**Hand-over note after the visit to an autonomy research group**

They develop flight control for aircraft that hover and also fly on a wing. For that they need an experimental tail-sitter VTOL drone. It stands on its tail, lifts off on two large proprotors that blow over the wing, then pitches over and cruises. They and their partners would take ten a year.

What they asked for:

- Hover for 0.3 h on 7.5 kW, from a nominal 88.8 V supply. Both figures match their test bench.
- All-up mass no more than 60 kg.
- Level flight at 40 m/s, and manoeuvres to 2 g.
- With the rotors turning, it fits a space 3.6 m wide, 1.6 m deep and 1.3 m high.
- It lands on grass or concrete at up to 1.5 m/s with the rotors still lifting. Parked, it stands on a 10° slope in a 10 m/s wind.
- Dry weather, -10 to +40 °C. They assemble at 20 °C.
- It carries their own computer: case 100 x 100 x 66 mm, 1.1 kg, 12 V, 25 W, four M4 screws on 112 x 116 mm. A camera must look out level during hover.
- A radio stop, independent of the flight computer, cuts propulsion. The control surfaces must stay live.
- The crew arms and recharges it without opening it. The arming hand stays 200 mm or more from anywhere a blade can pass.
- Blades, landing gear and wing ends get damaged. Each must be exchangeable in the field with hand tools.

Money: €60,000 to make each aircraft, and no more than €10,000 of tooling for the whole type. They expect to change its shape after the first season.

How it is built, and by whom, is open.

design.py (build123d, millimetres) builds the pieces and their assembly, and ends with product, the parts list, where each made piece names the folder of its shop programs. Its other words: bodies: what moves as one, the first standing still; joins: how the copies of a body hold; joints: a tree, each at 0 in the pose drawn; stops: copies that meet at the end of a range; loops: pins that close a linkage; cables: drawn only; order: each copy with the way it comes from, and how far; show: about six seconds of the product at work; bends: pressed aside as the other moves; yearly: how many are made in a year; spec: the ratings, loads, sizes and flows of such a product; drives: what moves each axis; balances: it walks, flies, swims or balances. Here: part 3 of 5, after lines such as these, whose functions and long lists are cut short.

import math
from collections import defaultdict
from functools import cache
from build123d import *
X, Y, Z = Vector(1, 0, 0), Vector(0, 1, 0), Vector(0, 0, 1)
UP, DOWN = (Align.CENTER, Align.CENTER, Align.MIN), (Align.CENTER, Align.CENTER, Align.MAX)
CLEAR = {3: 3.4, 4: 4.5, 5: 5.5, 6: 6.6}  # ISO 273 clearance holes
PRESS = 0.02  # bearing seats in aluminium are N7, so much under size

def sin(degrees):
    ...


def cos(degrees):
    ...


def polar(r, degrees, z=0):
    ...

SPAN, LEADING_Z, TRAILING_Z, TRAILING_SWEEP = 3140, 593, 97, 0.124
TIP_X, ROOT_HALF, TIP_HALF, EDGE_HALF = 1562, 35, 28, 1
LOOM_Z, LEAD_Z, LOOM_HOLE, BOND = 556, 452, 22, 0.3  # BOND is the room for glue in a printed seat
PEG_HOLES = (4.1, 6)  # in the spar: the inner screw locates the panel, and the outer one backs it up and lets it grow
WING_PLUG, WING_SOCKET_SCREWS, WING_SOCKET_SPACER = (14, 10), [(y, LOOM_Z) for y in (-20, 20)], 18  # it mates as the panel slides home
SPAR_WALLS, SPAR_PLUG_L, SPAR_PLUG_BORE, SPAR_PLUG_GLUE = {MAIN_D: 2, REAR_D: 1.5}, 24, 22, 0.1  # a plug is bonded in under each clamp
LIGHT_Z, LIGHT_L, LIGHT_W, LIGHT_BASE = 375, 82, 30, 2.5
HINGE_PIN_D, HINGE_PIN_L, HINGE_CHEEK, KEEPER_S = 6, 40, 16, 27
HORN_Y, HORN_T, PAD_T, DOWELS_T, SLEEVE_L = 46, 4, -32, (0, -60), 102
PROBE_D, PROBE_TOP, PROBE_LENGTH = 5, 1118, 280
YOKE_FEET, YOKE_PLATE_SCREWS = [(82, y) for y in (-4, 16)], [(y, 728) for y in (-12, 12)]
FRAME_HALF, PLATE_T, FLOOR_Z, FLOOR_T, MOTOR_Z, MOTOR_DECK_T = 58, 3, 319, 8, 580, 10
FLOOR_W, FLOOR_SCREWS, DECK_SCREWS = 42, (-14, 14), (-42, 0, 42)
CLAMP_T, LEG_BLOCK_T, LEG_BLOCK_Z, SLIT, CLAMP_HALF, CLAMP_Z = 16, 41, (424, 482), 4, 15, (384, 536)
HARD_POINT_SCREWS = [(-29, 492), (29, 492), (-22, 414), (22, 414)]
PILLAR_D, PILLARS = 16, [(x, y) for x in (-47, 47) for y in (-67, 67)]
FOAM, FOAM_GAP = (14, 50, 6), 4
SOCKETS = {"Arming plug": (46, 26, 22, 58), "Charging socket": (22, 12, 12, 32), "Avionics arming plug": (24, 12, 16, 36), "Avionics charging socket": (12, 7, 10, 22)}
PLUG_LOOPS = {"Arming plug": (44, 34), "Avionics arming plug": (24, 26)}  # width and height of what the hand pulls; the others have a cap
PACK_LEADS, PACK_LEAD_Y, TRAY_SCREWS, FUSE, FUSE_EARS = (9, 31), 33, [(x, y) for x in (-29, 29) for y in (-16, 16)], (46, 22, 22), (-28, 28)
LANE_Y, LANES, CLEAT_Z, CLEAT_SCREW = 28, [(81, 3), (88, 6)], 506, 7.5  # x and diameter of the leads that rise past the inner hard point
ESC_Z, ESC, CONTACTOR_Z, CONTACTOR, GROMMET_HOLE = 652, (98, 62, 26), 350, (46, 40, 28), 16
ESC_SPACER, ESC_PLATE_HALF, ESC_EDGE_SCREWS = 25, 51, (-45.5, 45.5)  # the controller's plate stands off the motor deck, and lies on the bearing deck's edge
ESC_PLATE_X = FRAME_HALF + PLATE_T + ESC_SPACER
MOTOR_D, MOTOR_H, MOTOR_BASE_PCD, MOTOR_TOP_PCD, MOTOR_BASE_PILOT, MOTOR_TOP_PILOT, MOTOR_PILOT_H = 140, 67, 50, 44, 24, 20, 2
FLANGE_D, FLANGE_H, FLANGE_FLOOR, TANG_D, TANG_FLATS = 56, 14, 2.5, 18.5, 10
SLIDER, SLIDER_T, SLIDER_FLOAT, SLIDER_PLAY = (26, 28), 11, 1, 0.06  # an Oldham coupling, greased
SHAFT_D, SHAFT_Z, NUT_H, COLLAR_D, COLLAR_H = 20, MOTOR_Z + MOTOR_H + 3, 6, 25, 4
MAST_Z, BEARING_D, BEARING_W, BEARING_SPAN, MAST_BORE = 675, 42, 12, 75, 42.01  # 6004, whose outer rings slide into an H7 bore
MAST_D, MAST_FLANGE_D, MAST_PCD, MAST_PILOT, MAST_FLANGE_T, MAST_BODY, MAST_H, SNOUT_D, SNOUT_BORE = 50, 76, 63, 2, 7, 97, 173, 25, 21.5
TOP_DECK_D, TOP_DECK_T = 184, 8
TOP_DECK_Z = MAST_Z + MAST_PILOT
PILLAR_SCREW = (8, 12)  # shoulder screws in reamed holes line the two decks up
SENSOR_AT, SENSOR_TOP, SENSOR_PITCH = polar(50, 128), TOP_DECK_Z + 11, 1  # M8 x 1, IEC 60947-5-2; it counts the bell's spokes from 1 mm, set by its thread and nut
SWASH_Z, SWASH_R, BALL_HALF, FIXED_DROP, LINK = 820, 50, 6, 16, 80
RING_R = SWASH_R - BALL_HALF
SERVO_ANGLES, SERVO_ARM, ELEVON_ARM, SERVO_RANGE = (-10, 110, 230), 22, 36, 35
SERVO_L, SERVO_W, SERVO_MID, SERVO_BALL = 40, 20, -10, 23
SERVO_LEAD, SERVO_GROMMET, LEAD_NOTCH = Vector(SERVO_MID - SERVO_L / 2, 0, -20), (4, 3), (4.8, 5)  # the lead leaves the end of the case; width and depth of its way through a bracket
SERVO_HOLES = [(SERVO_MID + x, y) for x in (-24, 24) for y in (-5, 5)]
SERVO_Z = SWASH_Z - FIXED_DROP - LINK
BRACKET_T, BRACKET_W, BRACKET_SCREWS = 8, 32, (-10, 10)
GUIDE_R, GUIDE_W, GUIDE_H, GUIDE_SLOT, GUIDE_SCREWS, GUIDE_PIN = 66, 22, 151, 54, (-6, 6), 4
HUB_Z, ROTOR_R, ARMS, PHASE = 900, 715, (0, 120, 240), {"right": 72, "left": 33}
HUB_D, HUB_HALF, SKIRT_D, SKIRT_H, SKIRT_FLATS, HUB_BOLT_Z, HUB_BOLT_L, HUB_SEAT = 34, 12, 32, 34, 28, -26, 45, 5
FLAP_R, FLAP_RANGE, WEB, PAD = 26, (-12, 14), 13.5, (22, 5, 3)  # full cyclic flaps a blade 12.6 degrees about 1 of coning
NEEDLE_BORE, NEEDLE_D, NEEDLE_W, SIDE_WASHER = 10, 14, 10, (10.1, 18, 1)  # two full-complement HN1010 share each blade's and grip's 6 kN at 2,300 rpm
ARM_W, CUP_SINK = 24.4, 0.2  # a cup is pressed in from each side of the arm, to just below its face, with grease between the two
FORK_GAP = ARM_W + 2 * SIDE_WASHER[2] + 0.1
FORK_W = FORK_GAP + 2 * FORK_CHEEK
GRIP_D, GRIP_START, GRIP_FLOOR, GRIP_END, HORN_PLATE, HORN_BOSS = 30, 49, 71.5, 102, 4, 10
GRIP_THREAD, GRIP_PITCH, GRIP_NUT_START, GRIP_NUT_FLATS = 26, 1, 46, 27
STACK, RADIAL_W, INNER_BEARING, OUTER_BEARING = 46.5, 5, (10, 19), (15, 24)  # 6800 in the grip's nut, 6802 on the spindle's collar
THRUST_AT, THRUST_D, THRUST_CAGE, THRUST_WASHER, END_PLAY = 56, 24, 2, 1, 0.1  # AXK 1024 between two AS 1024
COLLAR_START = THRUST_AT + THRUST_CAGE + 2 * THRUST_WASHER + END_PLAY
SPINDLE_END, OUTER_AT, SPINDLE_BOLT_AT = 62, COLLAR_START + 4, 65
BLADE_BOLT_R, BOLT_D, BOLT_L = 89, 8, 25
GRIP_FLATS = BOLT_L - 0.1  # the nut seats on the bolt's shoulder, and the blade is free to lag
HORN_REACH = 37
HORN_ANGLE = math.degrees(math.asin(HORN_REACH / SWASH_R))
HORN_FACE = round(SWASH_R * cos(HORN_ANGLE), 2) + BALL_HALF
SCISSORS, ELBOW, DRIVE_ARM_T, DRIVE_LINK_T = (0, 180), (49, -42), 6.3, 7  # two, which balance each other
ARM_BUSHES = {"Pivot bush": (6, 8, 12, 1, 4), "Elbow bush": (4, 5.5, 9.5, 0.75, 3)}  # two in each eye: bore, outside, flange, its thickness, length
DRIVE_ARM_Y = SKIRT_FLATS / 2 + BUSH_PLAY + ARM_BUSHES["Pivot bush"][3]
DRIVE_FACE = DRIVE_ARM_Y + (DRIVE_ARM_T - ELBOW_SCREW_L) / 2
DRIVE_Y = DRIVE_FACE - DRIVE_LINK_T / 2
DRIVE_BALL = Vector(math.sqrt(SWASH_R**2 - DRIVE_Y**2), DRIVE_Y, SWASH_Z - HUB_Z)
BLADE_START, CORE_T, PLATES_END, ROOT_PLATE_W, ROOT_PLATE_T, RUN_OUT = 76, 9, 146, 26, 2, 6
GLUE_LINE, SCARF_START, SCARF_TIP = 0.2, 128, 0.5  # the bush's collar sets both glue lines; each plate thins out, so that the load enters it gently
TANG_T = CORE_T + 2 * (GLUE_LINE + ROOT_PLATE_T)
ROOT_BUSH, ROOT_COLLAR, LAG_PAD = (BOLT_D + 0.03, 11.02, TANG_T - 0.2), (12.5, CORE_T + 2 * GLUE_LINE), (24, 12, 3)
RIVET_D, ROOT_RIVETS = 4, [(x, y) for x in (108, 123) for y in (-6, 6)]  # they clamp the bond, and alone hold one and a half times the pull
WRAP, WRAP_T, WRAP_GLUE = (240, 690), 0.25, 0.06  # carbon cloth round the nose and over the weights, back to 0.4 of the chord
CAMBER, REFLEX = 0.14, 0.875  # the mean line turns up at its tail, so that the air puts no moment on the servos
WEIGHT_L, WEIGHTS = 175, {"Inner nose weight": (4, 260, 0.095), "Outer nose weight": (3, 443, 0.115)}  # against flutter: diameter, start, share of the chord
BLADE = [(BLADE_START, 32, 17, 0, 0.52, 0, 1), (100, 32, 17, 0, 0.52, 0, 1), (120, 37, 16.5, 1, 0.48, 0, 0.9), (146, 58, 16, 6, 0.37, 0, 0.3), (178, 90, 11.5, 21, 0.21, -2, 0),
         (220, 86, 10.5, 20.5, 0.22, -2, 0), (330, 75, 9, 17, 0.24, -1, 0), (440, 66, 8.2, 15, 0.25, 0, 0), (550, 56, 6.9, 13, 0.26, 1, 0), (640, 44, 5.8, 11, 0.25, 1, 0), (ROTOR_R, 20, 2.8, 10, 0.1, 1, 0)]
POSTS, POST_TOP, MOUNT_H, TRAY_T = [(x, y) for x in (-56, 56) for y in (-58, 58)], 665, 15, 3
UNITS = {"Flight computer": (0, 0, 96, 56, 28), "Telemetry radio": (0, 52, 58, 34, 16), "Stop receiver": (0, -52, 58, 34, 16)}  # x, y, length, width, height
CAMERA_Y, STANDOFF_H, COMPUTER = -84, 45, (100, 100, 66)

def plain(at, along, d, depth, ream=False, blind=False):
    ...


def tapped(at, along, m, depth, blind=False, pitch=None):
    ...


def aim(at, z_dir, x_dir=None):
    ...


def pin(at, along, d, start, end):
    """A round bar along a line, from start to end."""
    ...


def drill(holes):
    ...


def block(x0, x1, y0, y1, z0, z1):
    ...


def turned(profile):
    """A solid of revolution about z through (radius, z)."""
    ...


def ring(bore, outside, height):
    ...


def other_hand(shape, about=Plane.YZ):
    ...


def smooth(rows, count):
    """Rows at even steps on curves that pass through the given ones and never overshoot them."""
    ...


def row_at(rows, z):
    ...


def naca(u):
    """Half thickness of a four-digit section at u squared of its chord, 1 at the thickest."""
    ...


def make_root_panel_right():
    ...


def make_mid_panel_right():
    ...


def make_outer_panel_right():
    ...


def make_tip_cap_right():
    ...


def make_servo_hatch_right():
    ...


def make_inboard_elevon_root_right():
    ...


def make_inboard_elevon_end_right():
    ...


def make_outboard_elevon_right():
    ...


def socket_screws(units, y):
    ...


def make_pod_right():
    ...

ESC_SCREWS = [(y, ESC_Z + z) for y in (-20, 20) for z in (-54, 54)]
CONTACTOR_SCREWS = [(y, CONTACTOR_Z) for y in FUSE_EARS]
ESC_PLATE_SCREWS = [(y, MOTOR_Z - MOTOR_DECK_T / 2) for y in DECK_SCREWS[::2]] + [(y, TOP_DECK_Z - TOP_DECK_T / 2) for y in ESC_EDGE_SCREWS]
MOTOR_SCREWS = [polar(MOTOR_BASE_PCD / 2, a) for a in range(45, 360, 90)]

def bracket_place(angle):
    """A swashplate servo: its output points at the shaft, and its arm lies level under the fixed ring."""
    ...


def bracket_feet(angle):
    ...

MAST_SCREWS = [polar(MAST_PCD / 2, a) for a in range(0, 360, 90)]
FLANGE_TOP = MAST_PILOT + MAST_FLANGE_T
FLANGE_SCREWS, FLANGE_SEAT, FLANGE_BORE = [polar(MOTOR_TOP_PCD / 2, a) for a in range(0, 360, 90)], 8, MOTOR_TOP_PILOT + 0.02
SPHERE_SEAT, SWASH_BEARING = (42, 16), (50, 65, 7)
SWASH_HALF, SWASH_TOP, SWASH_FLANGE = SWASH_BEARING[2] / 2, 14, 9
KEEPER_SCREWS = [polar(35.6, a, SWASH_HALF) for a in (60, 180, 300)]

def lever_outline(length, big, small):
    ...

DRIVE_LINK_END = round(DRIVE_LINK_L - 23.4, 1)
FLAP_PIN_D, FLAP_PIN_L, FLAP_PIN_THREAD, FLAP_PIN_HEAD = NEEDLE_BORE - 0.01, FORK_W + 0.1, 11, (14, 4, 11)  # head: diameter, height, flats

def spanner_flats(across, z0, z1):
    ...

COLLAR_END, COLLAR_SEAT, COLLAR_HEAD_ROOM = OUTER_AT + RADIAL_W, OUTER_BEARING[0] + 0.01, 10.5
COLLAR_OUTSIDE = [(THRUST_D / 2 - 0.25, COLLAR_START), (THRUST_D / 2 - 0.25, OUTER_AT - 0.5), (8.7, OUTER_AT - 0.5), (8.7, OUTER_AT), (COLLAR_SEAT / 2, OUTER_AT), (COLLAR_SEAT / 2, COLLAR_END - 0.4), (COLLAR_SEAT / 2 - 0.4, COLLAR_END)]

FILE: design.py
COLLAR_PILOT = [(INNER_BEARING[0] / 2 + 0.3, COLLAR_START), (INNER_BEARING[0] / 2 + 0.01, COLLAR_START + 0.3), (INNER_BEARING[0] / 2 + 0.01, SPINDLE_END), (CLEAR[6] / 2, SPINDLE_END)]


def make_spindle_collar():  # backs the thrust bearing over its whole face
    return turned([*COLLAR_OUTSIDE, (COLLAR_HEAD_ROOM / 2, COLLAR_END), (COLLAR_HEAD_ROOM / 2, SPINDLE_BOLT_AT), (CLEAR[6] / 2, SPINDLE_BOLT_AT), *COLLAR_PILOT[::-1]])


GRIP_NUT_RELIEF, GRIP_NUT_BORE, GRIP_NUT_SEAT = (GRIP_THREAD - 1.5, 2), 11, (INNER_BEARING[1] - PRESS / 2) / 2
GRIP_NUT_OUTSIDE = [(GRIP_D / 2, GRIP_NUT_START), (GRIP_D / 2, GRIP_START), (GRIP_THREAD / 2, GRIP_START), (GRIP_THREAD / 2, THRUST_AT - 0.7), (GRIP_THREAD / 2 - 0.7, THRUST_AT)]

GRIP_NUT_INSIDE = [(GRIP_NUT_SEAT + 0.4, GRIP_NUT_START), (GRIP_NUT_SEAT, GRIP_NUT_START + 0.4), (GRIP_NUT_SEAT, STACK + RADIAL_W), (8.2, STACK + RADIAL_W), (8.2, STACK + RADIAL_W + 0.5), (GRIP_NUT_BORE / 2, STACK + RADIAL_W + 0.5)]


def make_grip_nut():  # closes the grip from inboard, and takes the blade's pull to the thrust bearing
    with BuildPart() as nut:
        add(turned([*GRIP_NUT_OUTSIDE, (GRIP_NUT_BORE / 2, THRUST_AT), *GRIP_NUT_INSIDE[::-1]]))
        add(Pos(0, 0, GRIP_START) * ring(GRIP_NUT_RELIEF[0], GRIP_D, GRIP_NUT_RELIEF[1]), mode=Mode.SUBTRACT)
        spanner_flats(GRIP_NUT_FLATS, GRIP_NUT_START, GRIP_START)
    return nut.part


GRIP_SLOT, GRIP_TAPER = (TANG_T + 0.3, BLADE_START - LAG_PAD[2] + 0.5), 3
GRIP_TAP = tapped((0, 0, GRIP_START), Z, GRIP_THREAD, THRUST_AT - GRIP_START + 1.5, blind=True, pitch=GRIP_PITCH)
GRIP_BORES = [(GRIP_TAP["d"], OUTER_AT - 1.5), (OUTER_BEARING[1] + 0.01, COLLAR_END + 0.3), (20, GRIP_FLOOR)]  # diameter, and where it ends
GRIP_HOLES = [plain((0, GRIP_FLATS / 2, BLADE_BOLT_R), -Y, BOLT_D, GRIP_FLATS, ream=True)]
GRIP_HORN_HOLES = [plain((HORN_REACH, 0, HORN_FACE), Z, 3.1, GRIP_START + HORN_PLATE - HORN_FACE)]


def horn_lever():
    return lever_outline(HORN_REACH, GRIP_D / 2 + 0.5, HORN_BOSS / 2)


def make_grip():
    with BuildPart() as grip:
        add(turned([(0, GRIP_START + 1), (GRIP_D / 2, GRIP_START + 1), (GRIP_D / 2, GRIP_END - GRIP_TAPER), (GRIP_D / 2 - GRIP_TAPER * sin(30) / cos(30), GRIP_END), (0, GRIP_END)]))
        extrude(Pos(0, 0, GRIP_START) * horn_lever(), amount=HORN_PLATE)
        add(pin((HORN_REACH, 0, 0), Z, HORN_BOSS - 1, HORN_FACE, GRIP_START))
        add(block(-20, 20, -GRIP_SLOT[0] / 2, GRIP_SLOT[0] / 2, GRIP_SLOT[1], GRIP_END), mode=Mode.SUBTRACT)
        add([block(-20, 20, *sorted((side * GRIP_FLATS / 2, side * 20)), BLADE_BOLT_R - 8, GRIP_END) for side in (-1, 1)], mode=Mode.SUBTRACT)
        drill([*(plain((0, 0, GRIP_START), Z, d, end - GRIP_START) for d, end in GRIP_BORES), GRIP_TAP, *GRIP_HOLES, *GRIP_HORN_HOLES])
    return grip.part


def rubber_pad(size):
    with BuildPart() as pad:
        Box(*size, align=DOWN)
    return pad.part


def make_flap_pad():
    return rubber_pad(PAD)


def make_lag_pad():  # the blade's square butt presses on it: it damps the lag, and holds the blade straight at rest
    return rubber_pad(LAG_PAD)


def blade_point(row, share, side, inward=0.0):
    """A point of the upper (1) or lower (-1) face, at a share of the chord; the leading edge is at +y."""
    r, length, thick, pitch, ahead, rise, roundness = row
    u = math.sqrt(share)
    half = (thick / 2 - 0.3) * ((1 - roundness) * naca(u) + roundness * 2 * u * math.sqrt(1 - 0.96 * share) * 0.98) + 0.6 * share
    y, z = length * (ahead - share), side * (half - inward) + CAMBER * length * share * (1 - share) * (REFLEX - share) * (1 - roundness)
    return Vector(r, y * cos(pitch) - z * sin(pitch) * (1 - share**4), rise + y * sin(pitch) + z * cos(pitch))


def blade_section(row):
    """From the trailing edge under the blade and back over it."""
    points = [blade_point(row, (sin(7.5 * k) / sin(75)) ** 2, math.copysign(1, k)) for k in range(-10, 11)]
    return Wire([Edge.make_spline(points, parameters=list(range(21))), Edge.make_line(points[-1], points[0])])


def blade_body():
    return Solid.make_loft([blade_section(row) for row in smooth(BLADE, 90)])


@cache
def weight_place(name):
    """A nose weight lies along x from here, just inside the lower face."""
    d, start, share = WEIGHTS[name]
    a, b = (blade_point(row_at(BLADE, start + along), share, -1, d / 2 + 0.5) for along in (25, WEIGHT_L - 25))
    way = (b - a).normalized()
    return aim(a - way * 25, way.cross(Z.cross(way)), way)


def weight_groove(name):
    """Closed at both ends; the rod is bedded in epoxy, which is sanded flush before the nose is wrapped."""
    with BuildPart() as groove:
        with BuildSketch() as plan:
            with Locations((WEIGHT_L / 2, 0)):
                SlotCenterToCenter(WEIGHT_L, WEIGHTS[name][0] + 0.1)
        extrude(amount=-10)
        revolve(split(plan.sketch, Plane.XZ, Keep.BOTTOM, mode=Mode.PRIVATE), Axis.X, 180)
    return weight_place(name) * groove.part


ROOT_HOLES = [(BLADE_BOLT_R, 0, ROOT_BUSH[1] - 0.02, ROOT_COLLAR[0] + 0.2), *((x, y, RIVET_D + 0.1, RIVET_D + 0.1) for x, y in ROOT_RIVETS)]  # x, y, diameter in a plate and in the wood
BLADE_HOLES = [plain((x, y, CORE_T / 2), -Z, d, CORE_T) for x, y, _, d in ROOT_HOLES]
BLADE_FLATS_END, BLADE_FLATS_HALF = PLATES_END + 1, ROOT_PLATE_W / 2 + 0.5


@cache
def make_blade_right():  # 270 g with its plates, weights and wrap, and a pull of 5.2 kN at 2,300 rpm; each set of three is matched in moment
    with BuildPart() as flat:  # a plate's flat, which runs out in a radius
        add(block(0, BLADE_FLATS_END + RUN_OUT, -BLADE_FLATS_HALF - RUN_OUT, BLADE_FLATS_HALF + RUN_OUT, CORE_T / 2, 30))
        fillet(flat.edges(), RUN_OUT)
    with BuildPart() as blade:
        add(blade_body())
        add([flat.part, Rot(180, 0, 0) * flat.part], mode=Mode.SUBTRACT)
        drill(BLADE_HOLES)
        add([weight_groove(name) for name in WEIGHTS], mode=Mode.SUBTRACT)
    return blade.part


def make_blade_left():
    return other_hand(make_blade_right(), Plane.XZ)


ROOT_PLATE_HOLES = [plain((x, y, ROOT_PLATE_T), -Z, d, ROOT_PLATE_T, ream=d > BOLT_D) for x, y, d, _ in ROOT_HOLES]
SCARF_ANGLE = math.degrees(math.atan((ROOT_PLATE_T - SCARF_TIP) / (PLATES_END - SCARF_START)))


def root_plate_outline():
    with BuildSketch() as outline:
        with Locations((BLADE_START, 0)):
            RectangleRounded(PLATES_END - BLADE_START, ROOT_PLATE_W, 2, align=(Align.MIN, Align.CENTER))
    return outline.sketch


def make_root_plate():
    with BuildPart() as plate:
        extrude(root_plate_outline(), amount=ROOT_PLATE_T)
        drill(ROOT_PLATE_HOLES)
        with BuildSketch(Plane.XZ):
            Polygon((SCARF_START, ROOT_PLATE_T), (PLATES_END, SCARF_TIP), (PLATES_END, ROOT_PLATE_T), align=None)
        extrude(amount=ROOT_PLATE_W, both=True, mode=Mode.SUBTRACT)
    return plate.part


ROOT_BUSH_END = [(ROOT_BUSH[1] / 2 - 0.3, ROOT_BUSH[2] / 2), (ROOT_BUSH[1] / 2, ROOT_BUSH[2] / 2 - 0.3), (ROOT_BUSH[1] / 2, ROOT_COLLAR[1] / 2), (ROOT_COLLAR[0] / 2, ROOT_COLLAR[1] / 2)]


def make_root_bush():  # both plates seat on its collar, so that the tang's thickness is all turned and rolled metal
    half = [(ROOT_BUSH[0] / 2, ROOT_BUSH[2] / 2), *ROOT_BUSH_END]
    return turned([*half, *((r, -z) for r, z in half[::-1])])


# Bought parts
def socket_in(z, across, depth):
    with BuildSketch(Plane.XY.offset(z)) as hexagon:
        RegularPolygon(across / 2, 6, major_radius=False)
    return Solid.extrude(Plane.XY.offset(z) * hexagon.sketch_local.face(), (0, 0, -depth))


def make_cap_screw(d, length):  # ISO 4762
    head, key = {3: (5.5, 2.5), 4: (7, 3), 5: (8.5, 4), 6: (10, 5)}[d]
    return turned([(0, -length), (0.38 * d, -length), (d / 2, 0.12 * d - length), (d / 2, 0), (head / 2, 0), (head / 2, 0.9 * d), (head / 2 - 0.1 * d, d), (0, d)]) - socket_in(d, key, 0.55 * d)


def make_button_screw(d, length):  # ISO 7380
    r, k, key = {3: (2.85, 1.65, 2), 4: (3.8, 2.2, 2.5), 5: (4.75, 2.75, 3), 6: (5.25, 3.3, 4)}[d]
    return turned([(0, -length), (0.38 * d, -length), (d / 2, 0.12 * d - length), (d / 2, 0), (r, 0), (r, 0.15 * k), (0.9 * r, 0.42 * k), (0.72 * r, 0.75 * k), (0.48 * r, k), (0, k)]) - socket_in(k, key, 0.6 * k)


def make_tapping_screw(length):  # ISO 7049
    with BuildPart() as screw:
        add(turned([(0, -length), (0.3, -length), (1.45, 2.3 - length), (1.45, 0), (2.75, 0), (2.75, 1.4), (2.4, 2), (1.8, 2.4), (0, 2.4)]))
        add([block(-1.5, 1.5, -0.3, 0.3, 1.1, 3), block(-0.3, 0.3, -1.5, 1.5, 1.1, 3)], mode=Mode.SUBTRACT)
    return screw.part


def make_shoulder_screw(d, length):  # ISO 7379
    m, thread, head, k, key = {4: (3, 7, 7, 3, 2), 6: (5, 9.5, 10, 4.5, 3), 8: (6, 11, 13, 5.5, 4)}[d]
    return turned([(0, -thread), (m / 2, -thread), (m / 2, 0), (d / 2, 0), (d / 2, length), (head / 2, length), (head / 2, length + k - 0.4), (head / 2 - 0.4, length + k), (0, length + k)]) - socket_in(length + k, key, k / 2)


def make_nut(d, locking=True):  # ISO 10511, ISO 4032; M8 is the thin ISO 4035
    across, body, high = {3: (5.5, 2.4, 3.9), 5: (8, 4.7, 6.2), 6: (10, 5.2, 7), 8: (13, 4, 4)}[d]
    with BuildPart() as nut:
        with BuildSketch():
            RegularPolygon(across / 2, 6, major_radius=False)
        extrude(amount=body)
        if locking:
            Cylinder(0.46 * across, high, align=UP)
        Cylinder(d / 2, high, align=UP, mode=Mode.SUBTRACT)
    return nut.part


def make_rod(d, length):
    return turned([(0, -length), (0.4 * d, -length), (d / 2, 0.1 * d - length), (d / 2, -0.1 * d), (0.4 * d, 0), (0, 0)])


def make_hinge_pin():  # ISO 2338
    r = HINGE_PIN_D / 2
    return turned([(0, 0), (0.8 * r, 0), (r, 0.2 * r), (r, HINGE_PIN_L - 0.2 * r), (0.8 * r, HINGE_PIN_L), (0, HINGE_PIN_L)])


def make_spar(d, length, pegs=()):
    """Ground tube with chamfered ends. The holes for the outer panels' screws are drilled in one line, in a jig, before the spar goes in."""
    r, end, wall = d / 2, length / 2, SPAR_WALLS[d]
    with BuildPart() as spar:
        add(turned([(r - wall, -end), (r - 0.8, -end), (r, 1.6 - end), (r, end - 1.6), (r - 0.8, end), (r - wall, end)]))
        for x, hole in zip(pegs, PEG_HOLES):
            add([pin((0, 0, side * x), X, hole, 0, d) for side in (-1, 1)], mode=Mode.SUBTRACT)
    return spar.part


def make_wing_plug():  # the panel's half, with its flange on the rib and a funnel to find the other
    length, width = WING_PLUG
    with BuildPart() as plug:
        Box(length + 6, width + 6, 18, align=DOWN)
        Box(length + 14, width + 12, 2, align=DOWN)
        Box(length, width, 10, align=UP)
        with BuildSketch(Plane.XY.offset(-18)):
            Rectangle(length + 0.4, width + 0.4)
        extrude(amount=12, mode=Mode.SUBTRACT)
        chamfer(plug.faces().sort_by(Axis.Z)[0].inner_wires()[0].edges(), 1.8)
    return plug.part


def make_wing_socket():  # the nacelle's half, which floats in its flange
    with BuildPart() as socket:
        with BuildSketch():
            RectangleRounded(2 * WING_SOCKET_SCREWS[1][0] + 10, WING_PLUG[1] + 4, 3)
            with Locations(*[(y, 0) for y, _ in WING_SOCKET_SCREWS]):
                Circle(CLEAR[3] / 2, mode=Mode.SUBTRACT)
        extrude(amount=3)
        with Locations((0, 0, -6)):
            Box(*WING_PLUG, 23, align=UP)
    return socket.part


def make_flanged_bush(bore, outside, flange, thickness, length):  # pressed in from z = 0 downward
    r = outside / 2 + 0.015
    return turned([(bore / 2 + 0.02, thickness), (flange / 2, thickness), (flange / 2, 0), (r, 0), (r, thickness - length + 0.4), (r - 0.25, thickness - length), (bore / 2 + 0.02, thickness - length)])


def make_standoff():
    with BuildPart() as standoff:
        with BuildSketch():
            RegularPolygon(3.5, 6, major_radius=False)
        extrude(amount=STANDOFF_H)
        Cylinder(2, 8, align=DOWN)
        add(pin((0, 0, STANDOFF_H), -Z, 4, 0, 10), mode=Mode.SUBTRACT)
    return standoff.part


def wrap_section(row):
    skin = blade_section(row).edges().sort_by(SortBy.LENGTH)[-1]
    curve = skin.geom_adaptor()
    spots = [Vector(curve.Value(5 + k / 2)) for k in range(21)]
    outs = [X.cross(Vector(curve.DN(5 + k / 2, 1))).normalized() * -1 for k in range(21)]
    inner, outer = ([p + out * off for p, out in zip(spots, outs)] for off in (WRAP_GLUE, WRAP_GLUE + WRAP_T))
    return Wire([Edge.make_spline(inner, parameters=list(range(21))), Edge.make_line(inner[-1], outer[-1]), Edge.make_spline(outer[::-1], parameters=list(range(21))), Edge.make_line(outer[0], inner[0])])


@cache
def make_nose_wrap_right():  # as it is laid up on the blade
    return Solid.make_loft([wrap_section(row) for row in smooth(BLADE, 90) if WRAP[0] <= row[0] <= WRAP[1]])


def make_nose_wrap_left():
    return other_hand(make_nose_wrap_right(), Plane.XZ)


def make_turnbuckle():
    length = RODS["Pitch turnbuckle"]
    with BuildPart() as rod:
        add(make_rod(3, length))
        with BuildSketch(Plane.XY.offset(-length / 2)):
            RegularPolygon(2.5, 6, major_radius=False)
        extrude(amount=4, both=True)
    return rod.part


def make_rivet(grip):  # as set
    head = [(3.5, 0), (3.1, 1.2), (1.9, 2.1), (0, 2.4)]
    return turned([*((r, -grip - z) for r, z in head[::-1]), (RIVET_D / 2, -grip), (RIVET_D / 2, 0), *head])


def make_needle_cup():
    lip, race, r = NEEDLE_BORE / 2 + 0.3, NEEDLE_D / 2 - 0.5, NEEDLE_D / 2
    return turned([(lip, 0), (r - 0.4, 0), (r, 0.6), (r, NEEDLE_W - 0.6), (r - 0.4, NEEDLE_W), (lip, NEEDLE_W), (lip, NEEDLE_W - 0.7), (race, NEEDLE_W - 0.7), (race, 0.7), (lip, 0.7)])


def make_bush(bore):  # rolled a little over the size of its H7 seat
    return ring(bore + 0.04, bore + 2.03, 10)


def make_shaft_nut():  # KM4, M20 x 1
    with BuildPart() as nut:
        add(turned([(10, 0), (16, 0), (16, NUT_H - 2), (13, NUT_H), (10, NUT_H)]))
        with PolarLocations(16, 4):
            Box(4, 4, 2 * NUT_H, mode=Mode.SUBTRACT)
    return nut.part


def make_sphere_ball():
    with BuildPart() as ball:
        Sphere(17.75)
        Box(40, 40, 20, mode=Mode.INTERSECT)
        Cylinder(SNOUT_D / 2, 30, mode=Mode.SUBTRACT)
    return ball.part


def make_sphere_race():
    with BuildPart() as race:
        Cylinder(SPHERE_SEAT[0] / 2, SPHERE_SEAT[1])
        Sphere(17.8, mode=Mode.SUBTRACT)
    return race.part


EYE_L, EYE_THREAD = 21, 10


def make_rod_end():
    with BuildPart() as body:
        Cylinder(6, 4.5, rotation=(90, 0, 0))
        add(turned([(0, -EYE_L), (3.25, -EYE_L), (3.25, -10), (2.2, -5), (0, -5)]))
        with BuildSketch(Plane.XY.offset(-EYE_L)):
            RegularPolygon(3.5, 6, major_radius=False)
        extrude(amount=3)
        add(pin((0, 0, -EYE_L), Z, 3, 0, EYE_THREAD), mode=Mode.SUBTRACT)
        Sphere(4.03, rotation=(90, 0, 0), mode=Mode.SUBTRACT)
    return body.part


def make_rod_end_ball():
    with BuildPart() as ball:
        Sphere(3.97)
        Cylinder(2.3, 2 * BALL_HALF)
        Cylinder(1.53, 2 * BALL_HALF, mode=Mode.SUBTRACT)
    return ball.part


def make_servo_case():
    with BuildPart() as case:
        with BuildSketch(Plane.XY.offset(-26.7)):
            with Locations((SERVO_MID, 0)):
                RectangleRounded(SERVO_L, SERVO_W, 2)
        extrude(amount=36.7)
        with BuildSketch():
            with Locations((SERVO_MID, 0)):
                RectangleRounded(54, SERVO_W, 2)
            with Locations(*SERVO_HOLES):
                Circle(CLEAR[3] / 2, mode=Mode.SUBTRACT)
        extrude(amount=2.5)
        add([pin((0, 0, 0), Z, 13, 9, 11.6), pin(SERVO_LEAD, -X, SERVO_GROMMET[0], -1, SERVO_GROMMET[1])])
        add(pin((0, 0, 0), Z, 6.06, 4, 12), mode=Mode.SUBTRACT)
    return case.part


def make_servo_arm():
    with BuildPart() as arm:
        extrude(Pos(0, 0, SERVO_BALL - BALL_HALF) * Rot(0, 0, 90) * lever_outline(ELEVON_ARM, 6, 4), amount=-4)
        add(pin((0, 0, 0), Z, 6, 4, 14))
        add([pin((0, y, 0), Z, 3, 10, 20) for y in (SERVO_ARM, ELEVON_ARM)], mode=Mode.SUBTRACT)
    return arm.part


def make_motor_stator():
    top, pilot = MOTOR_H - 13, MOTOR_BASE_PILOT / 2 - 0.01
    with BuildPart() as stator:
        add(turned([(10.05, -MOTOR_PILOT_H), (pilot - 0.4, -MOTOR_PILOT_H), (pilot, 0.4 - MOTOR_PILOT_H), (pilot, 0), (48, 0), (48, 6), (32, 10), (32, 18), (44, 18), (44, top), (10.05, top)]))
        with BuildSketch(Plane.XY.offset(14)):  # wound teeth
            with PolarLocations(53, 24):
                Rectangle(21, 10)
        extrude(amount=top - 12)
        add([pin(at, Z, 6, 0, 10) for at in MOTOR_SCREWS], mode=Mode.SUBTRACT)
    return stator.part


def make_motor_bell():
    r, h, pilot = MOTOR_D / 2, MOTOR_H, MOTOR_TOP_PILOT / 2
    with BuildPart() as bell:
        add(turned([(0, 2), (10, 2), (10, h - 12.8), (27, h - 12.8), (30, h - 7), (r - 5.8, h - 7), (r - 5.8, 12), (r, 12), (r, h - 5), (r - 3, h - 2), (30, h - 2), (FLANGE_D / 2, h),
                    (pilot, h), (pilot, h + MOTOR_PILOT_H - 0.4), (pilot - 0.4, h + MOTOR_PILOT_H), (0, h + MOTOR_PILOT_H)]))
        with BuildSketch(Plane.XY.offset(h - 8)):  # fan spokes
            with PolarLocations(45, 8, 22.5):
                Circle(13)
        extrude(amount=8, mode=Mode.SUBTRACT)
        add([pin(at + Z * h, -Z, 5, 0, 10) for at in FLANGE_SCREWS], mode=Mode.SUBTRACT)
    return bell.part


def make_unit(length, width, height, ears=(), fins=0, corner=2.2):
    """A cased unit on z = 0, with lugs 3 thick for its screws."""
    with BuildPart() as unit:
        with BuildSketch():
            RectangleRounded(length, width, corner)
        extrude(amount=height)
        for k in range(fins):
            y = width * ((k + 0.5) / fins - 0.5)
            add(block(-length / 2, length / 2, y - 2, y + 2, height - 6, height), mode=Mode.SUBTRACT)
        if ears:
            with BuildSketch():
                with Locations(*ears):
                    RectangleRounded(12, 11, 2)
                    Circle(CLEAR[3] / 2, mode=Mode.SUBTRACT)
            extrude(amount=3)
    return unit.part


def make_camera():
    with BuildPart() as camera:
        add(make_unit(28, 22, 28, [(-19, 0), (19, 0)]))
        add(pin((0, 0, 15), -Y, 16, 10, 22))
    return camera.part


def make_foam_pad():  # drawn free, and squeezed by a third
    with BuildPart() as pad:
        Box(*FOAM, align=UP)
    return pad.part


def make_panel_socket(name):
    """Its flange lies on z = 0 and its case behind. In front stands its loop plug or its cap."""
    (length, width, depth, pitch), loop = SOCKETS[name], PLUG_LOOPS.get(name)
    with BuildPart() as socket:
        Box(length, width, depth, align=DOWN)
        with BuildSketch():
            RectangleRounded(pitch + 8, width + 4, 3)
            with GridLocations(pitch, 0, 2, 1):
                Circle(CLEAR[3] / 2, mode=Mode.SUBTRACT)
        extrude(amount=3)
        with BuildSketch(Plane.XY.offset(3)):
            RectangleRounded(length + 2, width + 2, 2)
        extrude(amount=7)
        if loop:
            with BuildSketch(Plane.XZ):
                with Locations((0, 4 + loop[1] / 2)):
                    RectangleRounded(*loop, 6)
                with Locations((0, 7 + loop[1] / 2)):
                    RectangleRounded(loop[0] - 8, loop[1] - 14, 4, mode=Mode.SUBTRACT)
            extrude(amount=4, both=True)
    return socket.part


def make_mission_computer():
    with BuildPart() as computer:
        add(make_unit(*COMPUTER, fins=10, corner=8))
        with BuildSketch():
            RectangleRounded(2 * POSTS[-1][0] + 12, 2 * POSTS[-1][1] + 12, 6)
            with Locations(*POSTS):
                Circle(CLEAR[4] / 2, mode=Mode.SUBTRACT)
        extrude(amount=3)
    return computer.part


def make_circlip(bore, outside, thickness, gap):
    with BuildPart() as clip:
        add(ring(bore, outside, thickness))
        add(block(0, outside, -gap / 2, gap / 2, 0, thickness), mode=Mode.SUBTRACT)
    return clip.part


def make_grommet():
    r, flange, barb = GROMMET_HOLE / 2, 1.5, 0.8
    return turned([(r - 2, -flange), (r + 2, -flange), (r + 2, 0), (r, 0), (r, PLATE_T), (r + barb, PLATE_T), (r - barb, PLATE_T + 3), (r - 2, PLATE_T + 3)])


def make_rubber_mount():
    with BuildPart() as mount:
        Cylinder(7.5, MOUNT_H, align=UP)
        add([pin((0, 0, 0), Z, 4, 0, 6), pin((0, 0, MOUNT_H), -Z, 4, 0, 6)], mode=Mode.SUBTRACT)
    return mount.part


def make_probe():
    return turned([(0, 0), (PROBE_D / 2, 0), (PROBE_D / 2, PROBE_LENGTH - 60), (1.8, PROBE_LENGTH - 50), (1.8, PROBE_LENGTH - 3), (0.8, PROBE_LENGTH), (0, PROBE_LENGTH)])


def make_light_base():
    with BuildPart() as base:
        with BuildSketch():
            Ellipse(LIGHT_L / 2, LIGHT_W / 2)
        extrude(amount=LIGHT_BASE)
    return base.part


def make_light_lens():
    with BuildPart() as lens:
        for share, inset in ((0, 2.5), (0.7, 5), (1, 9)):
            with BuildSketch(Plane.XY.offset(LIGHT_BASE + share * (SPAN / 2 - TIP_X - 1 - LIGHT_BASE))):
                Ellipse(LIGHT_L / 2 - inset, LIGHT_W / 2 - inset)
        loft()
    return lens.part


def avionics_unit(name):
    _, _, length, width, height = UNITS[name]
    return make_unit(length, width, height, [(side * (length / 2 + 5), 0) for side in (-1, 1)])


# Left-hand pieces
def make_root_panel_left():
    return other_hand(make_root_panel_right())


def make_mid_panel_left():
    return other_hand(make_mid_panel_right())


def make_outer_panel_left():
    return other_hand(make_outer_panel_right())


def make_tip_cap_left():
    return other_hand(make_tip_cap_right())


def make_inboard_elevon_root_left():
    return other_hand(make_inboard_elevon_root_right())


def make_inboard_elevon_end_left():
    return other_hand(make_inboard_elevon_end_right())


def make_outboard_elevon_left():
    return other_hand(make_outboard_elevon_right())


def make_servo_hatch_left():
    return other_hand(make_servo_hatch_right())


def make_pod_left():
    return other_hand(make_pod_right())


# Where each copy lies, what it moves with, and how it goes in
places, bodies = defaultdict(list), defaultdict(list, frame=[])
joins, joints, loops, stops, drives, bends, cables = [], [], [], [], [], [], []


class Frame:
    """The coordinates of a sub-assembly; a mirrored one stands on the left."""

    def __init__(self, place=Location(), mirrored=False):
        self.place, self.mirrored = place, mirrored

    def __mul__(self, place):
        return Frame(self.place * place, self.mirrored)

    def point(self, *at):
        p = (self.place * Pos(Vector(*at))).position
        return Vector(-p.X, p.Y, p.Z) if self.mirrored else p

    def points(self, *route):
        return [self.point(at) for at in route]

    def way(self, direction):
        return self.point(direction) - self.point(0, 0, 0)

    def put(self, piece, place=Location(), body="frame", about=Plane.XZ):
        """A mirrored copy is turned so that its own plane of symmetry (or of handedness) does the mirroring."""
        f = self * place
        places[piece].append(aim(f.point(0, 0, 0), f.way(Z), f.way(-X if self.mirrored and about == Plane.YZ else X)))
        bodies[body].append(name := f"{piece}-{len(places[piece])}")
        return name

    def step(self, names, way, travel):
        return {"put": [names] if isinstance(names, str) else names, "from": self.way(way), "travel": travel}

    def screws(self, piece, seats, way, travel=30, body="frame"):
        return self.step([self.put(piece, aim(at, way), body) for at in seats], way, travel)

    def cable(self, d, finish, *route):
        """Straight runs from corner to corner of the route, with bends of 3.2 diameters."""
        points = self.points(*route)
        ways = [(b - a).normalized() for a, b in zip(points, points[1:])]
        through = [(points[0], ways[0])]
        for corner, a, b in zip(points[1:], ways, ways[1:]):
            reach = 3.2 * d * (b - a).length / (b + a).length
            through += [(corner - a * reach, a), (corner + b * reach, b)]
        cables.append({"d": d, "finish": finish, "through": [["frame", *place] for place in (*through, (points[-1], ways[-1]))]})


def first(name):
    return {"put": [name] if isinstance(name, str) else name}


def aside(frame, name, steps, way, travel):
    return [{"group": name, "steps": steps}, frame.step("@" + name, way, travel)]


def join(kind, *names):
    joins.extend([names[0], other, kind] for other in names[1:])


def joint(frame, name, kind, on, at, axis, **more):
    joints.append({"name": name, "type": kind, "on": on, "moves": name, "at": frame.point(at), "axis": frame.way(axis), **more})


def rod_end(frame, at, away, bolt, body, ball_body, piece="Rod end"):
    toward = (Vector(at) - away).normalized()
    return [frame.put(piece, aim(at, toward, Vector(bolt).cross(toward)), body), frame.put(f"{piece} ball", aim(at, bolt), ball_body)]


def link(frame, name, rod, a, bolt_a, body_a, b, bolt_b, body_b):
    """A threaded rod with a locked rod end on each end, from a on one body to b on another."""
    way = (b - a).normalized()
    stud = frame.put(rod, aim((a + b) / 2 + way * RODS[rod] / 2, way), name)
    steps = [first(stud)]
    if rod == "Inboard push rod":  # a carbon sleeve keeps the long rod from buckling
        join("glue", stud, sleeve := frame.put("Push rod sleeve", aim((a + b) / 2 - way * SLEEVE_L / 2, way), name))
        steps.append(frame.step(sleeve, way, RODS[rod]))
    for at, other, bolt, body, out in ((a, b, bolt_a, body_a, -way), (b, a, bolt_b, body_b, way)):
        nut, eye = ("Left-hand lock nut", "Left-hand rod end") if rod == "Pitch turnbuckle" and at == a else ("Rod lock nut", "Rod end")  # the blades are tracked with their links in place
        steps += [frame.step(frame.put(nut, aim(at - out * EYE_L, -out), name), out, 15), frame.step(rod_end(frame, at, other, bolt, name, body, eye), out, 12)]
    joint(frame, name, "ball", body_a, a, way, range=[-45, 45])
    loops.append({"between": [name, body_b], "at": frame.point(b), "axis": frame.way(bolt_b), "type": "ball"})
    return steps


RODS = {"Head rod": 55, "Pitch turnbuckle": 55, "Inboard push rod": 125, "Outboard push rod": 65}
world = Frame()


def servo(frame, name, turn):
    case, arm = frame.put("Servo"), frame.put("Servo arm", body=name, about=Plane.YZ)
    joint(frame, name, "hinge", "frame", (0, 0, 0), Z, range=[-turn, turn])
    drives.append({"joint": name, "by": [case, arm], "rated": 2, "peak": 5, "speed": 600})
    return [case, arm]


def bearing(frame, piece, place, outer_body, inner_body):
    return [frame.put(piece + " outer ring", place, outer_body), frame.put(piece + " inner ring", place, inner_body)]


def nacelle_frame(n, side):
    """Side plates with their hard points, the pack floor, and last the motor controller on its plate."""
    plates, hard_points = [], []
    for out, piece in ((1, "Outer hard point"), (-1, "Inner hard point")):
        f = n * aim((out * FRAME_HALF, 0, 0), out * X, out * Y)
        plate, clamp, grommet = f.put("Side plate"), f.put(piece, Pos(0, 0, PLATE_T)), f.put("Grommet", Pos(0, LOOM_Z, 0))
        join("snap", grommet, plate)
        steps = [first(plate), f.step(grommet, -Z, 8), f.step(clamp, Z, 10), f.screws("Hard point screw, thread lock", HARD_POINT_SCREWS, -Z)]
        if out > 0:
            steps += [f.screws("Socket spacer", [(*at, PLATE_T) for at in WING_SOCKET_SCREWS], Z, 10), f.step(f.put("Wing socket", Pos(0, LOOM_Z, PLATE_T + WING_SOCKET_SPACER)), Z, 15),
                      f.screws("Socket screw, thread lock", [(*at, PLATE_T + WING_SOCKET_SPACER + 3) for at in WING_SOCKET_SCREWS], Z)]
        else:
            cleats = [f.put("Cable cleat", Pos(y * LANE_Y, CLEAT_Z, PLATE_T + CLAMP_T) * Rot(0, 0, 90 - y * 90)) for y in (-1, 1)]
            steps += [f.step(f.put("Contactor", Pos(0, CONTACTOR_Z, PLATE_T)), Z, 10), f.screws("Unit screw, thread lock", [(*at, PLATE_T + 3) for at in CONTACTOR_SCREWS], Z),
                      f.step(cleats, Z, 10), f.screws("Cleat screw, thread lock", [(y * (LANE_Y + CLEAT_SCREW), CLEAT_Z, PLATE_T + CLAMP_T + 3) for y in (-1, 1)], Z)]
        seats = [(y, FLOOR_Z - FLOOR_T / 2) for y in FLOOR_SCREWS] + [(y, MOTOR_Z - MOTOR_DECK_T / 2) for y in DECK_SCREWS]
        plates += [*aside(f, f"{side} {piece.lower()}", steps, Z, 20), f.screws("Frame screw, thread lock", [(*at, PLATE_T) for at in seats if out > 0 or at not in ESC_PLATE_SCREWS], Z)]
        hard_points.append((f, clamp))
    under = FLOOR_Z - FLOOR_T
    tray = [first(n.put("Pack floor", Pos(0, 0, FLOOR_Z))), n.step(n.put("Pack tray"), Z, 30), n.screws("Tray screw", [(x, y, under) for x, y in TRAY_SCREWS], -Z),
            n.step(n.put("Fuse holder", aim((0, 0, under), -Z, X)), -Z, 10), n.screws("Unit screw, thread lock", [(x, 0, under - 3) for x in FUSE_EARS], -Z)]
    c, low, high = n * aim((-ESC_PLATE_X, 0, 0), -X, -Y), ESC_PLATE_SCREWS[:2], ESC_PLATE_SCREWS[2:]
    controller = [first(c.put("Controller plate")), c.step(c.put("Motor controller", Pos(0, ESC_Z, PLATE_T) * Rot(0, 0, 90)), Z, 10), c.screws("Unit screw, thread lock", [(*at, PLATE_T + 3) for at in ESC_SCREWS], Z),
                  c.step(n.put("Inner yoke"), Y, 40), c.screws("Cowl screw", YOKE_PLATE_SCREWS, -Z)]
    return [*aside(n, f"{side} pack floor", tray, -Z, 20), *plates, *aside(c, f"{side} controller", controller, Z, 40), c.screws("Frame screw, thread lock", [(*at, PLATE_T) for at in high], Z),
            c.step([c.put("Controller spacer", Pos(*at, -ESC_SPACER)) for at in low], -Y, 15), c.screws("Controller screw, thread lock", [(*at, PLATE_T) for at in low], Z, 45)], hard_points

def rotor_drive(n, head, side):
    """Motor, coupling, pillars, bearing deck, mast and shaft. The turning parts lie in the head's frame."""
    rotor, under = f"{side} rotor", MOTOR_Z - MOTOR_DECK_T
    h = head * Pos(0, 0, -HUB_Z)
    stator, bell = n.put("Motor stator", Pos(0, 0, MOTOR_Z)), h.put("Motor bell", Pos(0, 0, MOTOR_Z), rotor)
    joint(head, rotor, "hinge", "frame", (0, 0, 0), -Z if head.mirrored else Z)
    drives.append({"joint": rotor, "by": [stator, bell], "rated": 19, "peak": 27, "speed": 2300 * 6})
    steps = [first(n.put("Motor deck", Pos(0, 0, MOTOR_Z))), n.step([stator, bell], Z, 20), n.screws("Deck screw, thread lock", [at + Z * under for at in MOTOR_SCREWS], -Z),
             n.step(h.put("Drive flange", Pos(0, 0, MOTOR_Z + MOTOR_H), rotor), Z, 10), h.screws("Flange screw, thread lock", [at + Z * (MOTOR_Z + MOTOR_H + FLANGE_SEAT) for at in FLANGE_SCREWS], Z, body=rotor),
             n.step(h.put("Coupling slider", Pos(0, 0, MOTOR_Z + MOTOR_H + FLANGE_FLOOR + SLIDER_T), rotor), Z, 15),
             n.step([n.put("Pillar", Pos(x, y, MOTOR_Z)) for x, y in PILLARS], Z, 80), n.screws("Pillar screw, thread lock", [(x, y, under + PILLAR_SCREW[1]) for x, y in PILLARS], -Z)]
    shaft, mast = h.put("Rotor shaft", Pos(0, 0, SHAFT_Z), rotor), n.put("Mast", Pos(0, 0, MAST_Z))
    low, high = [bearing(n, "Shaft bearing", Pos(0, 0, z), "frame", rotor) for z in (MAST_Z, MAST_Z + BEARING_SPAN)]
    join("press", shaft, low[1], high[1])
    cartridge = [first(shaft), n.step(high, -Z, 130), n.step(n.put("Shaft spacer", Pos(0, 0, MAST_Z + BEARING_W), rotor), -Z, 120),
                 n.step(n.put("Mast spacer", Pos(0, 0, MAST_Z + BEARING_W)), -Z, 120), n.step(low, -Z, 45), n.step(n.put("Shaft nut, thread lock", Pos(0, 0, MAST_Z - NUT_H), rotor), -Z, 30), n.step(mast, Z, 245)]
    upper = [first(n.put("Bearing deck", Pos(0, 0, TOP_DECK_Z))), *aside(n, f"{side} mast", cartridge, Z, 40), n.screws("Flange screw, thread lock", [at + Z * (MAST_Z + FLANGE_TOP) for at in MAST_SCREWS], Z),
             n.step(n.put("Speed sensor", Pos(SENSOR_AT + Z * SENSOR_TOP)), Z, 45), n.screws("Sensor nut", [SENSOR_AT + Z * TOP_DECK_Z], Z, 15),
             n.step(n.put("Swash guide", aim((-GUIDE_R - BRACKET_T / 2, 0, TOP_DECK_Z), -X, Z)), Z, 10),
             n.screws("Foot screw, thread lock", [(-GUIDE_R, y, TOP_DECK_Z - TOP_DECK_T) for y in GUIDE_SCREWS], -Z)]
    yoke_steps = [n.step(n.put("Outer yoke"), X, 20), n.screws("Yoke screw", [(x, y, TOP_DECK_Z - TOP_DECK_T) for x, y in YOKE_FEET], -Z)]
    link_screws = []
    for k, angle in enumerate(SERVO_ANGLES, 1):
        f, name, out = n * bracket_place(angle), f"{side} swash servo {k}", polar(1, angle)
        low_ball, high_ball = polar(SWASH_R, angle, SERVO_Z), polar(SWASH_R, angle, SWASH_Z - FIXED_DROP)
        unit = [first(f.put("Servo bracket")), f.step(servo(f, name, SERVO_RANGE), Z, 30), f.screws("Servo screw, thread lock", [(x, y, 2.5) for x, y in SERVO_HOLES], Z),
                *aside(f, f"{name} link", link(n, f"{name} rod", "Head rod", low_ball, out, name, high_ball, out, f"{side} swash tilt"), Z, 10),
                n.screws("Arm ball screw, thread lock", [low_ball - out * BALL_HALF], -out, body=name)]
        upper += [*aside(n, f"{name} unit", unit, Z, 10), n.screws("Foot screw, thread lock", [at + Z * (TOP_DECK_Z - TOP_DECK_T) for at in bracket_feet(angle)], -Z)]
        link_screws.append(n.screws("Ring ball screw, thread lock", [high_ball + out * BALL_HALF], out, body=f"{side} swash tilt"))
    return steps + aside(n, f"{side} bearing deck", upper + yoke_steps, Z, 30) + [n.screws("Pillar screw, thread lock", [(x, y, TOP_DECK_Z - PILLAR_SCREW[1]) for x, y in PILLARS], Z)], link_screws


def swashplate(n, head, side):
    slide, tilt, spin = (f"{side} swash {word}" for word in ("slide", "tilt", "ring"))
    s, r = n * Pos(0, 0, SWASH_Z), head * Pos(0, 0, SWASH_Z - HUB_Z) * Rot(0, 0, HORN_ANGLE)
    joint(s, slide, "slide", "frame", (0, 0, 0), Z, range=[-12.5, 12.5])
    joint(s, tilt, "ball", slide, (0, 0, 0), Z, range=[-10, 10])
    joint(s, spin, "hinge", tilt, (0, 0, 0), Z)
    loops.append({"between": ["frame", tilt], "at": s.point(-GUIDE_R, 0, -FIXED_DROP), "axis": s.way(X), "type": "slot", "along": Z})
    fixed, rotating = s.put("Fixed ring", body=tilt), r.put("Rotating ring", body=spin)
    sphere, rings = [s.put("Swash sphere race", body=tilt), s.put("Swash sphere ball", body=slide)], bearing(s, "Swash bearing", Pos(0, 0, -SWASH_HALF), spin, tilt)
    join("press", fixed, sphere[0], rings[1])
    join("press", rotating, rings[0])
    outer = [first(rotating), s.step(rings, Z, 10), r.screws("Keeper washer", KEEPER_SCREWS, Z, body=spin),
             r.screws("Keeper screw, thread lock", [at + Z * 0.8 for at in KEEPER_SCREWS], Z, body=spin)]
    steps = [first(fixed), s.step(sphere, Z, 30), s.step(s.put("Sphere circlip", Pos(0, 0, SPHERE_SEAT[1] / 2), tilt), Z, 10), s.screws("Guide pin, thread lock", [(-RING_R, 0, -FIXED_DROP)], -X, 15, tilt),
             *aside(s, f"{side} rotating ring", outer, Z, 25), s.step(s.put("Swash circlip", Pos(0, 0, SWASH_HALF), tilt), Z, 15)]
    return aside(n, f"{side} swashplate", steps, Z, 130)


def scissors(f, side, k):
    """A drive arm and link that turn the rotating ring with the hub. The arm rocks in four dry bearings, whose flanges take its side load."""
    arm, knee = f"{side} drive arm {k}", f"{side} drive link {k}"
    pivot, elbow, face = Vector(0, DRIVE_ARM_Y, HUB_BOLT_Z), Vector(ELBOW[0], DRIVE_ARM_Y, ELBOW[1]), Y * DRIVE_ARM_T
    top, seat, out = Vector(ELBOW[0], DRIVE_Y, ELBOW[1]), Vector(ELBOW[0], DRIVE_FACE, ELBOW[1]), Vector(DRIVE_BALL.X, DRIVE_BALL.Y).normalized()
    down = (DRIVE_BALL - top).normalized()
    joint(f, arm, "hinge", f"{side} rotor", pivot, Y, range=[-20, 20])
    joint(f, knee, "hinge", arm, elbow, Y, range=[-30, 30])
    loops.append({"between": [knee, f"{side} swash ring"], "at": f.point(DRIVE_BALL), "axis": f.way(out), "type": "ball"})
    lever = f.put("Drive arm", aim(pivot + face, Y, elbow - pivot), arm)
    bushed = [first(lever)]
    for way, shift in ((Y, face), (-Y, Vector())):
        bushes = [f.put(piece, aim(at + shift, way), arm) for piece, at in zip(ARM_BUSHES, (pivot, elbow))]
        join("press", lever, *bushes)
        bushed.append(f.step(bushes, way, 8))
    steps = [first(f.put("Drive link", aim(seat, Y, down), knee)), f.step(f.put("Link stud", aim(top + down * (DRIVE_LINK_END + 9), down), knee), down, 12),
             f.step(f.put("Rod lock nut", aim(top + down * DRIVE_LINK_END, down), knee), down, 12), f.step(rod_end(f, DRIVE_BALL, top, out, knee, f"{side} swash ring"), down, 12),
             *aside(f, f"{arm} bushed", bushed, Y, 10), f.screws("Elbow screw, thread lock", [seat], Y, body=knee)]
    return aside(f, f"{side} scissors {k}", steps, out, 10) + [f.screws("Ring ball screw, thread lock", [DRIVE_BALL + out * BALL_HALF], out, body=f"{side} swash ring")]


def nut_and_washer(frame, m, at, way, body):
    """On the end of a shoulder, so that it squeezes nothing."""
    return [frame.screws(f"Washer M{m}", [at], way, 12, body), frame.screws(f"Lock nut M{m}", [Vector(at) + way * WASHERS[m][2]], way, 12, body)]


WASHERS = {5: (5.3, 10, 1), 6: (6.4, 12, 1.6)}  # ISO 7089


def spindle_and_grip(g, name, flap, pitch):
    """The bearings are stacked on the spindle and bolted; then the grip is screwed over them on to its nut."""
    fork, pad, collar = g.put("Spindle fork", body=flap), g.put("Flap pad", Pos(0, 0, FLAP_R + WEB), flap), g.put("Spindle collar", body=flap)
    nut, grip, lag_pad = g.put("Grip nut, thread lock", body=pitch), g.put("Grip", body=pitch), g.put("Lag pad", Pos(0, 0, GRIP_SLOT[1] + LAG_PAD[2]), pitch)
    inner, outer = bearing(g, "Inner grip bearing", Pos(0, 0, STACK), pitch, flap), bearing(g, "Outer grip bearing", Pos(0, 0, OUTER_AT), pitch, flap)
    thrust = [g.put("Thrust bearing housing washer", Pos(0, 0, THRUST_AT), pitch), g.put("Thrust bearing shaft washer", Pos(0, 0, COLLAR_START - THRUST_WASHER), flap)]
    join("press", nut, inner[0])
    join("press", collar, outer[1])
    join("glue", fork, pad)
    join("glue", grip, lag_pad)
    return fork, pad, [first(fork), g.step(pad, -Z, 25), *aside(g, f"{name} nut", [first(nut), g.step(inner, -Z, 10)], Z, 20), g.step(thrust, Z, 10),
                       *aside(g, f"{name} collar", [first(collar), g.step(outer, Z, 10)], Z, 10), g.screws("Spindle bolt, thread lock", [(0, 0, SPINDLE_BOLT_AT)], Z, 20, flap),
                       g.step(grip, Z, 35), g.step(lag_pad, Z, 30)]


def bonded_blade(a, side, name, body):
    blade, bush = a.put(f"Blade {side}", body=body), a.put("Root bush", Pos(BLADE_BOLT_R, 0, 0), body)
    upper, lower = (a.put("Root plate", Rot(turn, 0, 0) * Pos(0, 0, ROOT_COLLAR[1] / 2), body) for turn in (0, 180))
    join("glue", blade, upper, lower, bush)
    join("press", bush, upper, lower)
    steps = [first(blade), a.step(bush, Z, 20), a.step(upper, Z, 10), a.step(lower, -Z, 10), a.screws("Root rivet", [(x, y, TANG_T / 2) for x, y in ROOT_RIVETS], Z, 20, body)]
    for piece in WEIGHTS:
        f = a * weight_place(piece)
        join("glue", blade, weight := f.put(piece, aim((0, 0, 0), -X), body))
        steps.append(f.step(weight, -Z, 10))
    join("glue", blade, wrap := a.put(f"Nose wrap {side}", body=body))
    return aside(a, name, [*steps, {"put": [wrap], "in_place": "wound"}], X, 40)


def rotor_head(head, side):
    """Returns the steps on the bench, and those on the aircraft."""
    rotor, ring_body = f"{side} rotor", f"{side} swash ring"
    hub = head.put("Hub", body=rotor)
    before, hub_steps, after = [step for k, turn in enumerate(SCISSORS, 1) for step in scissors(head * Rot(0, 0, turn), side, k)], [first(hub)], []
    for k, angle in enumerate(ARMS, 1):
        a, flap, pitch = head * Rot(0, 0, angle), f"{side} flap {k}", f"{side} pitch {k}"
        for way in (-Y, Y):
            f = a * aim((FLAP_R, 0, 0), way) * Pos(0, 0, ARM_W / 2 - CUP_SINK - NEEDLE_W)
            needles = [f.put("Flap bearing cup", body=rotor), f.put("Flap bearing needles", Pos(0, 0, 0.8), flap)]
            join("press", hub, needles[0])
            hub_steps.append(f.step(needles, Z, 14))
        fork, pad, stack = spindle_and_grip(a * aim((0, 0, 0), X, Y), f"{side} grip {k}", flap, pitch)
        bends.append([pad, hub])
        joint(a, flap, "hinge", rotor, (FLAP_R, 0, 0), Y if head.mirrored else -Y, range=list(FLAP_RANGE), holds_by="load")
        stops.extend({"joint": flap, "at": end, "between": [fork, hub]} for end in FLAP_RANGE)
        joint(a, pitch, "hinge", flap, (STACK, 0, 0), -X if head.mirrored else X, range=[-19, 19])
        washers, shoulder = [a.put("Flap washer", aim(X * FLAP_R + way * (FORK_GAP / 2), -way), flap) for way in (-Y, Y)], (FLAP_R, FORK_W / 2 - FLAP_PIN_L, 0)
        hub_steps += [*aside(a, f"{side} grip {k}", stack, X, 25), a.step(washers, Z, 25), a.screws("Flap pin", [shoulder], Y, 50, flap), *nut_and_washer(a, 6, shoulder, -Y, flap)]
        horn, low, out = Vector(HORN_FACE - BALL_HALF, HORN_REACH, 0), polar(SWASH_R, HORN_ANGLE, SWASH_Z - HUB_Z), polar(1, HORN_ANGLE)
        before += [*aside(a, f"{side} pitch link {k}", link(a, f"{side} pitch rod {k}", "Pitch turnbuckle", horn, X, pitch, low, out, ring_body), out, 10), a.screws("Ring ball screw, thread lock", [low + out * BALL_HALF], out, body=ring_body)]
        shoulder = (BLADE_BOLT_R, 0, GRIP_FLATS / 2 - BOLT_L)
        after += [a.screws("Horn screw", [(GRIP_START + HORN_PLATE, HORN_REACH, 0)], X, 34, pitch), a.screws("Horn nut", [horn - X * BALL_HALF], -X, 6, pitch),
                  *bonded_blade(a, side, f"{side} blade {k}", pitch), a.screws("Blade bolt", [shoulder], Z, 40, pitch), *nut_and_washer(a, 6, shoulder, -Z, pitch)]
    seat = (0, -HUB_BOLT_L / 2, HUB_BOLT_Z)
    return before, [*aside(head, f"{side} head", hub_steps, Z, 60), head.screws("Hub bolt", [seat], Y, HUB_BOLT_L + 12, rotor), *nut_and_washer(head, 5, seat, -Y, rotor), *after]


def each_screw(frame, piece, seats):
    return [frame.screws(piece, [at], way, 45) for at, way in seats]


def fit_sockets(frame, units, y):
    return [frame.step([frame.put(name, aim((x, y, z), Y, X)) for name, x, z in units], Y, 60), frame.screws("Cover screw", socket_screws(units, y + 3), Y, 60)]
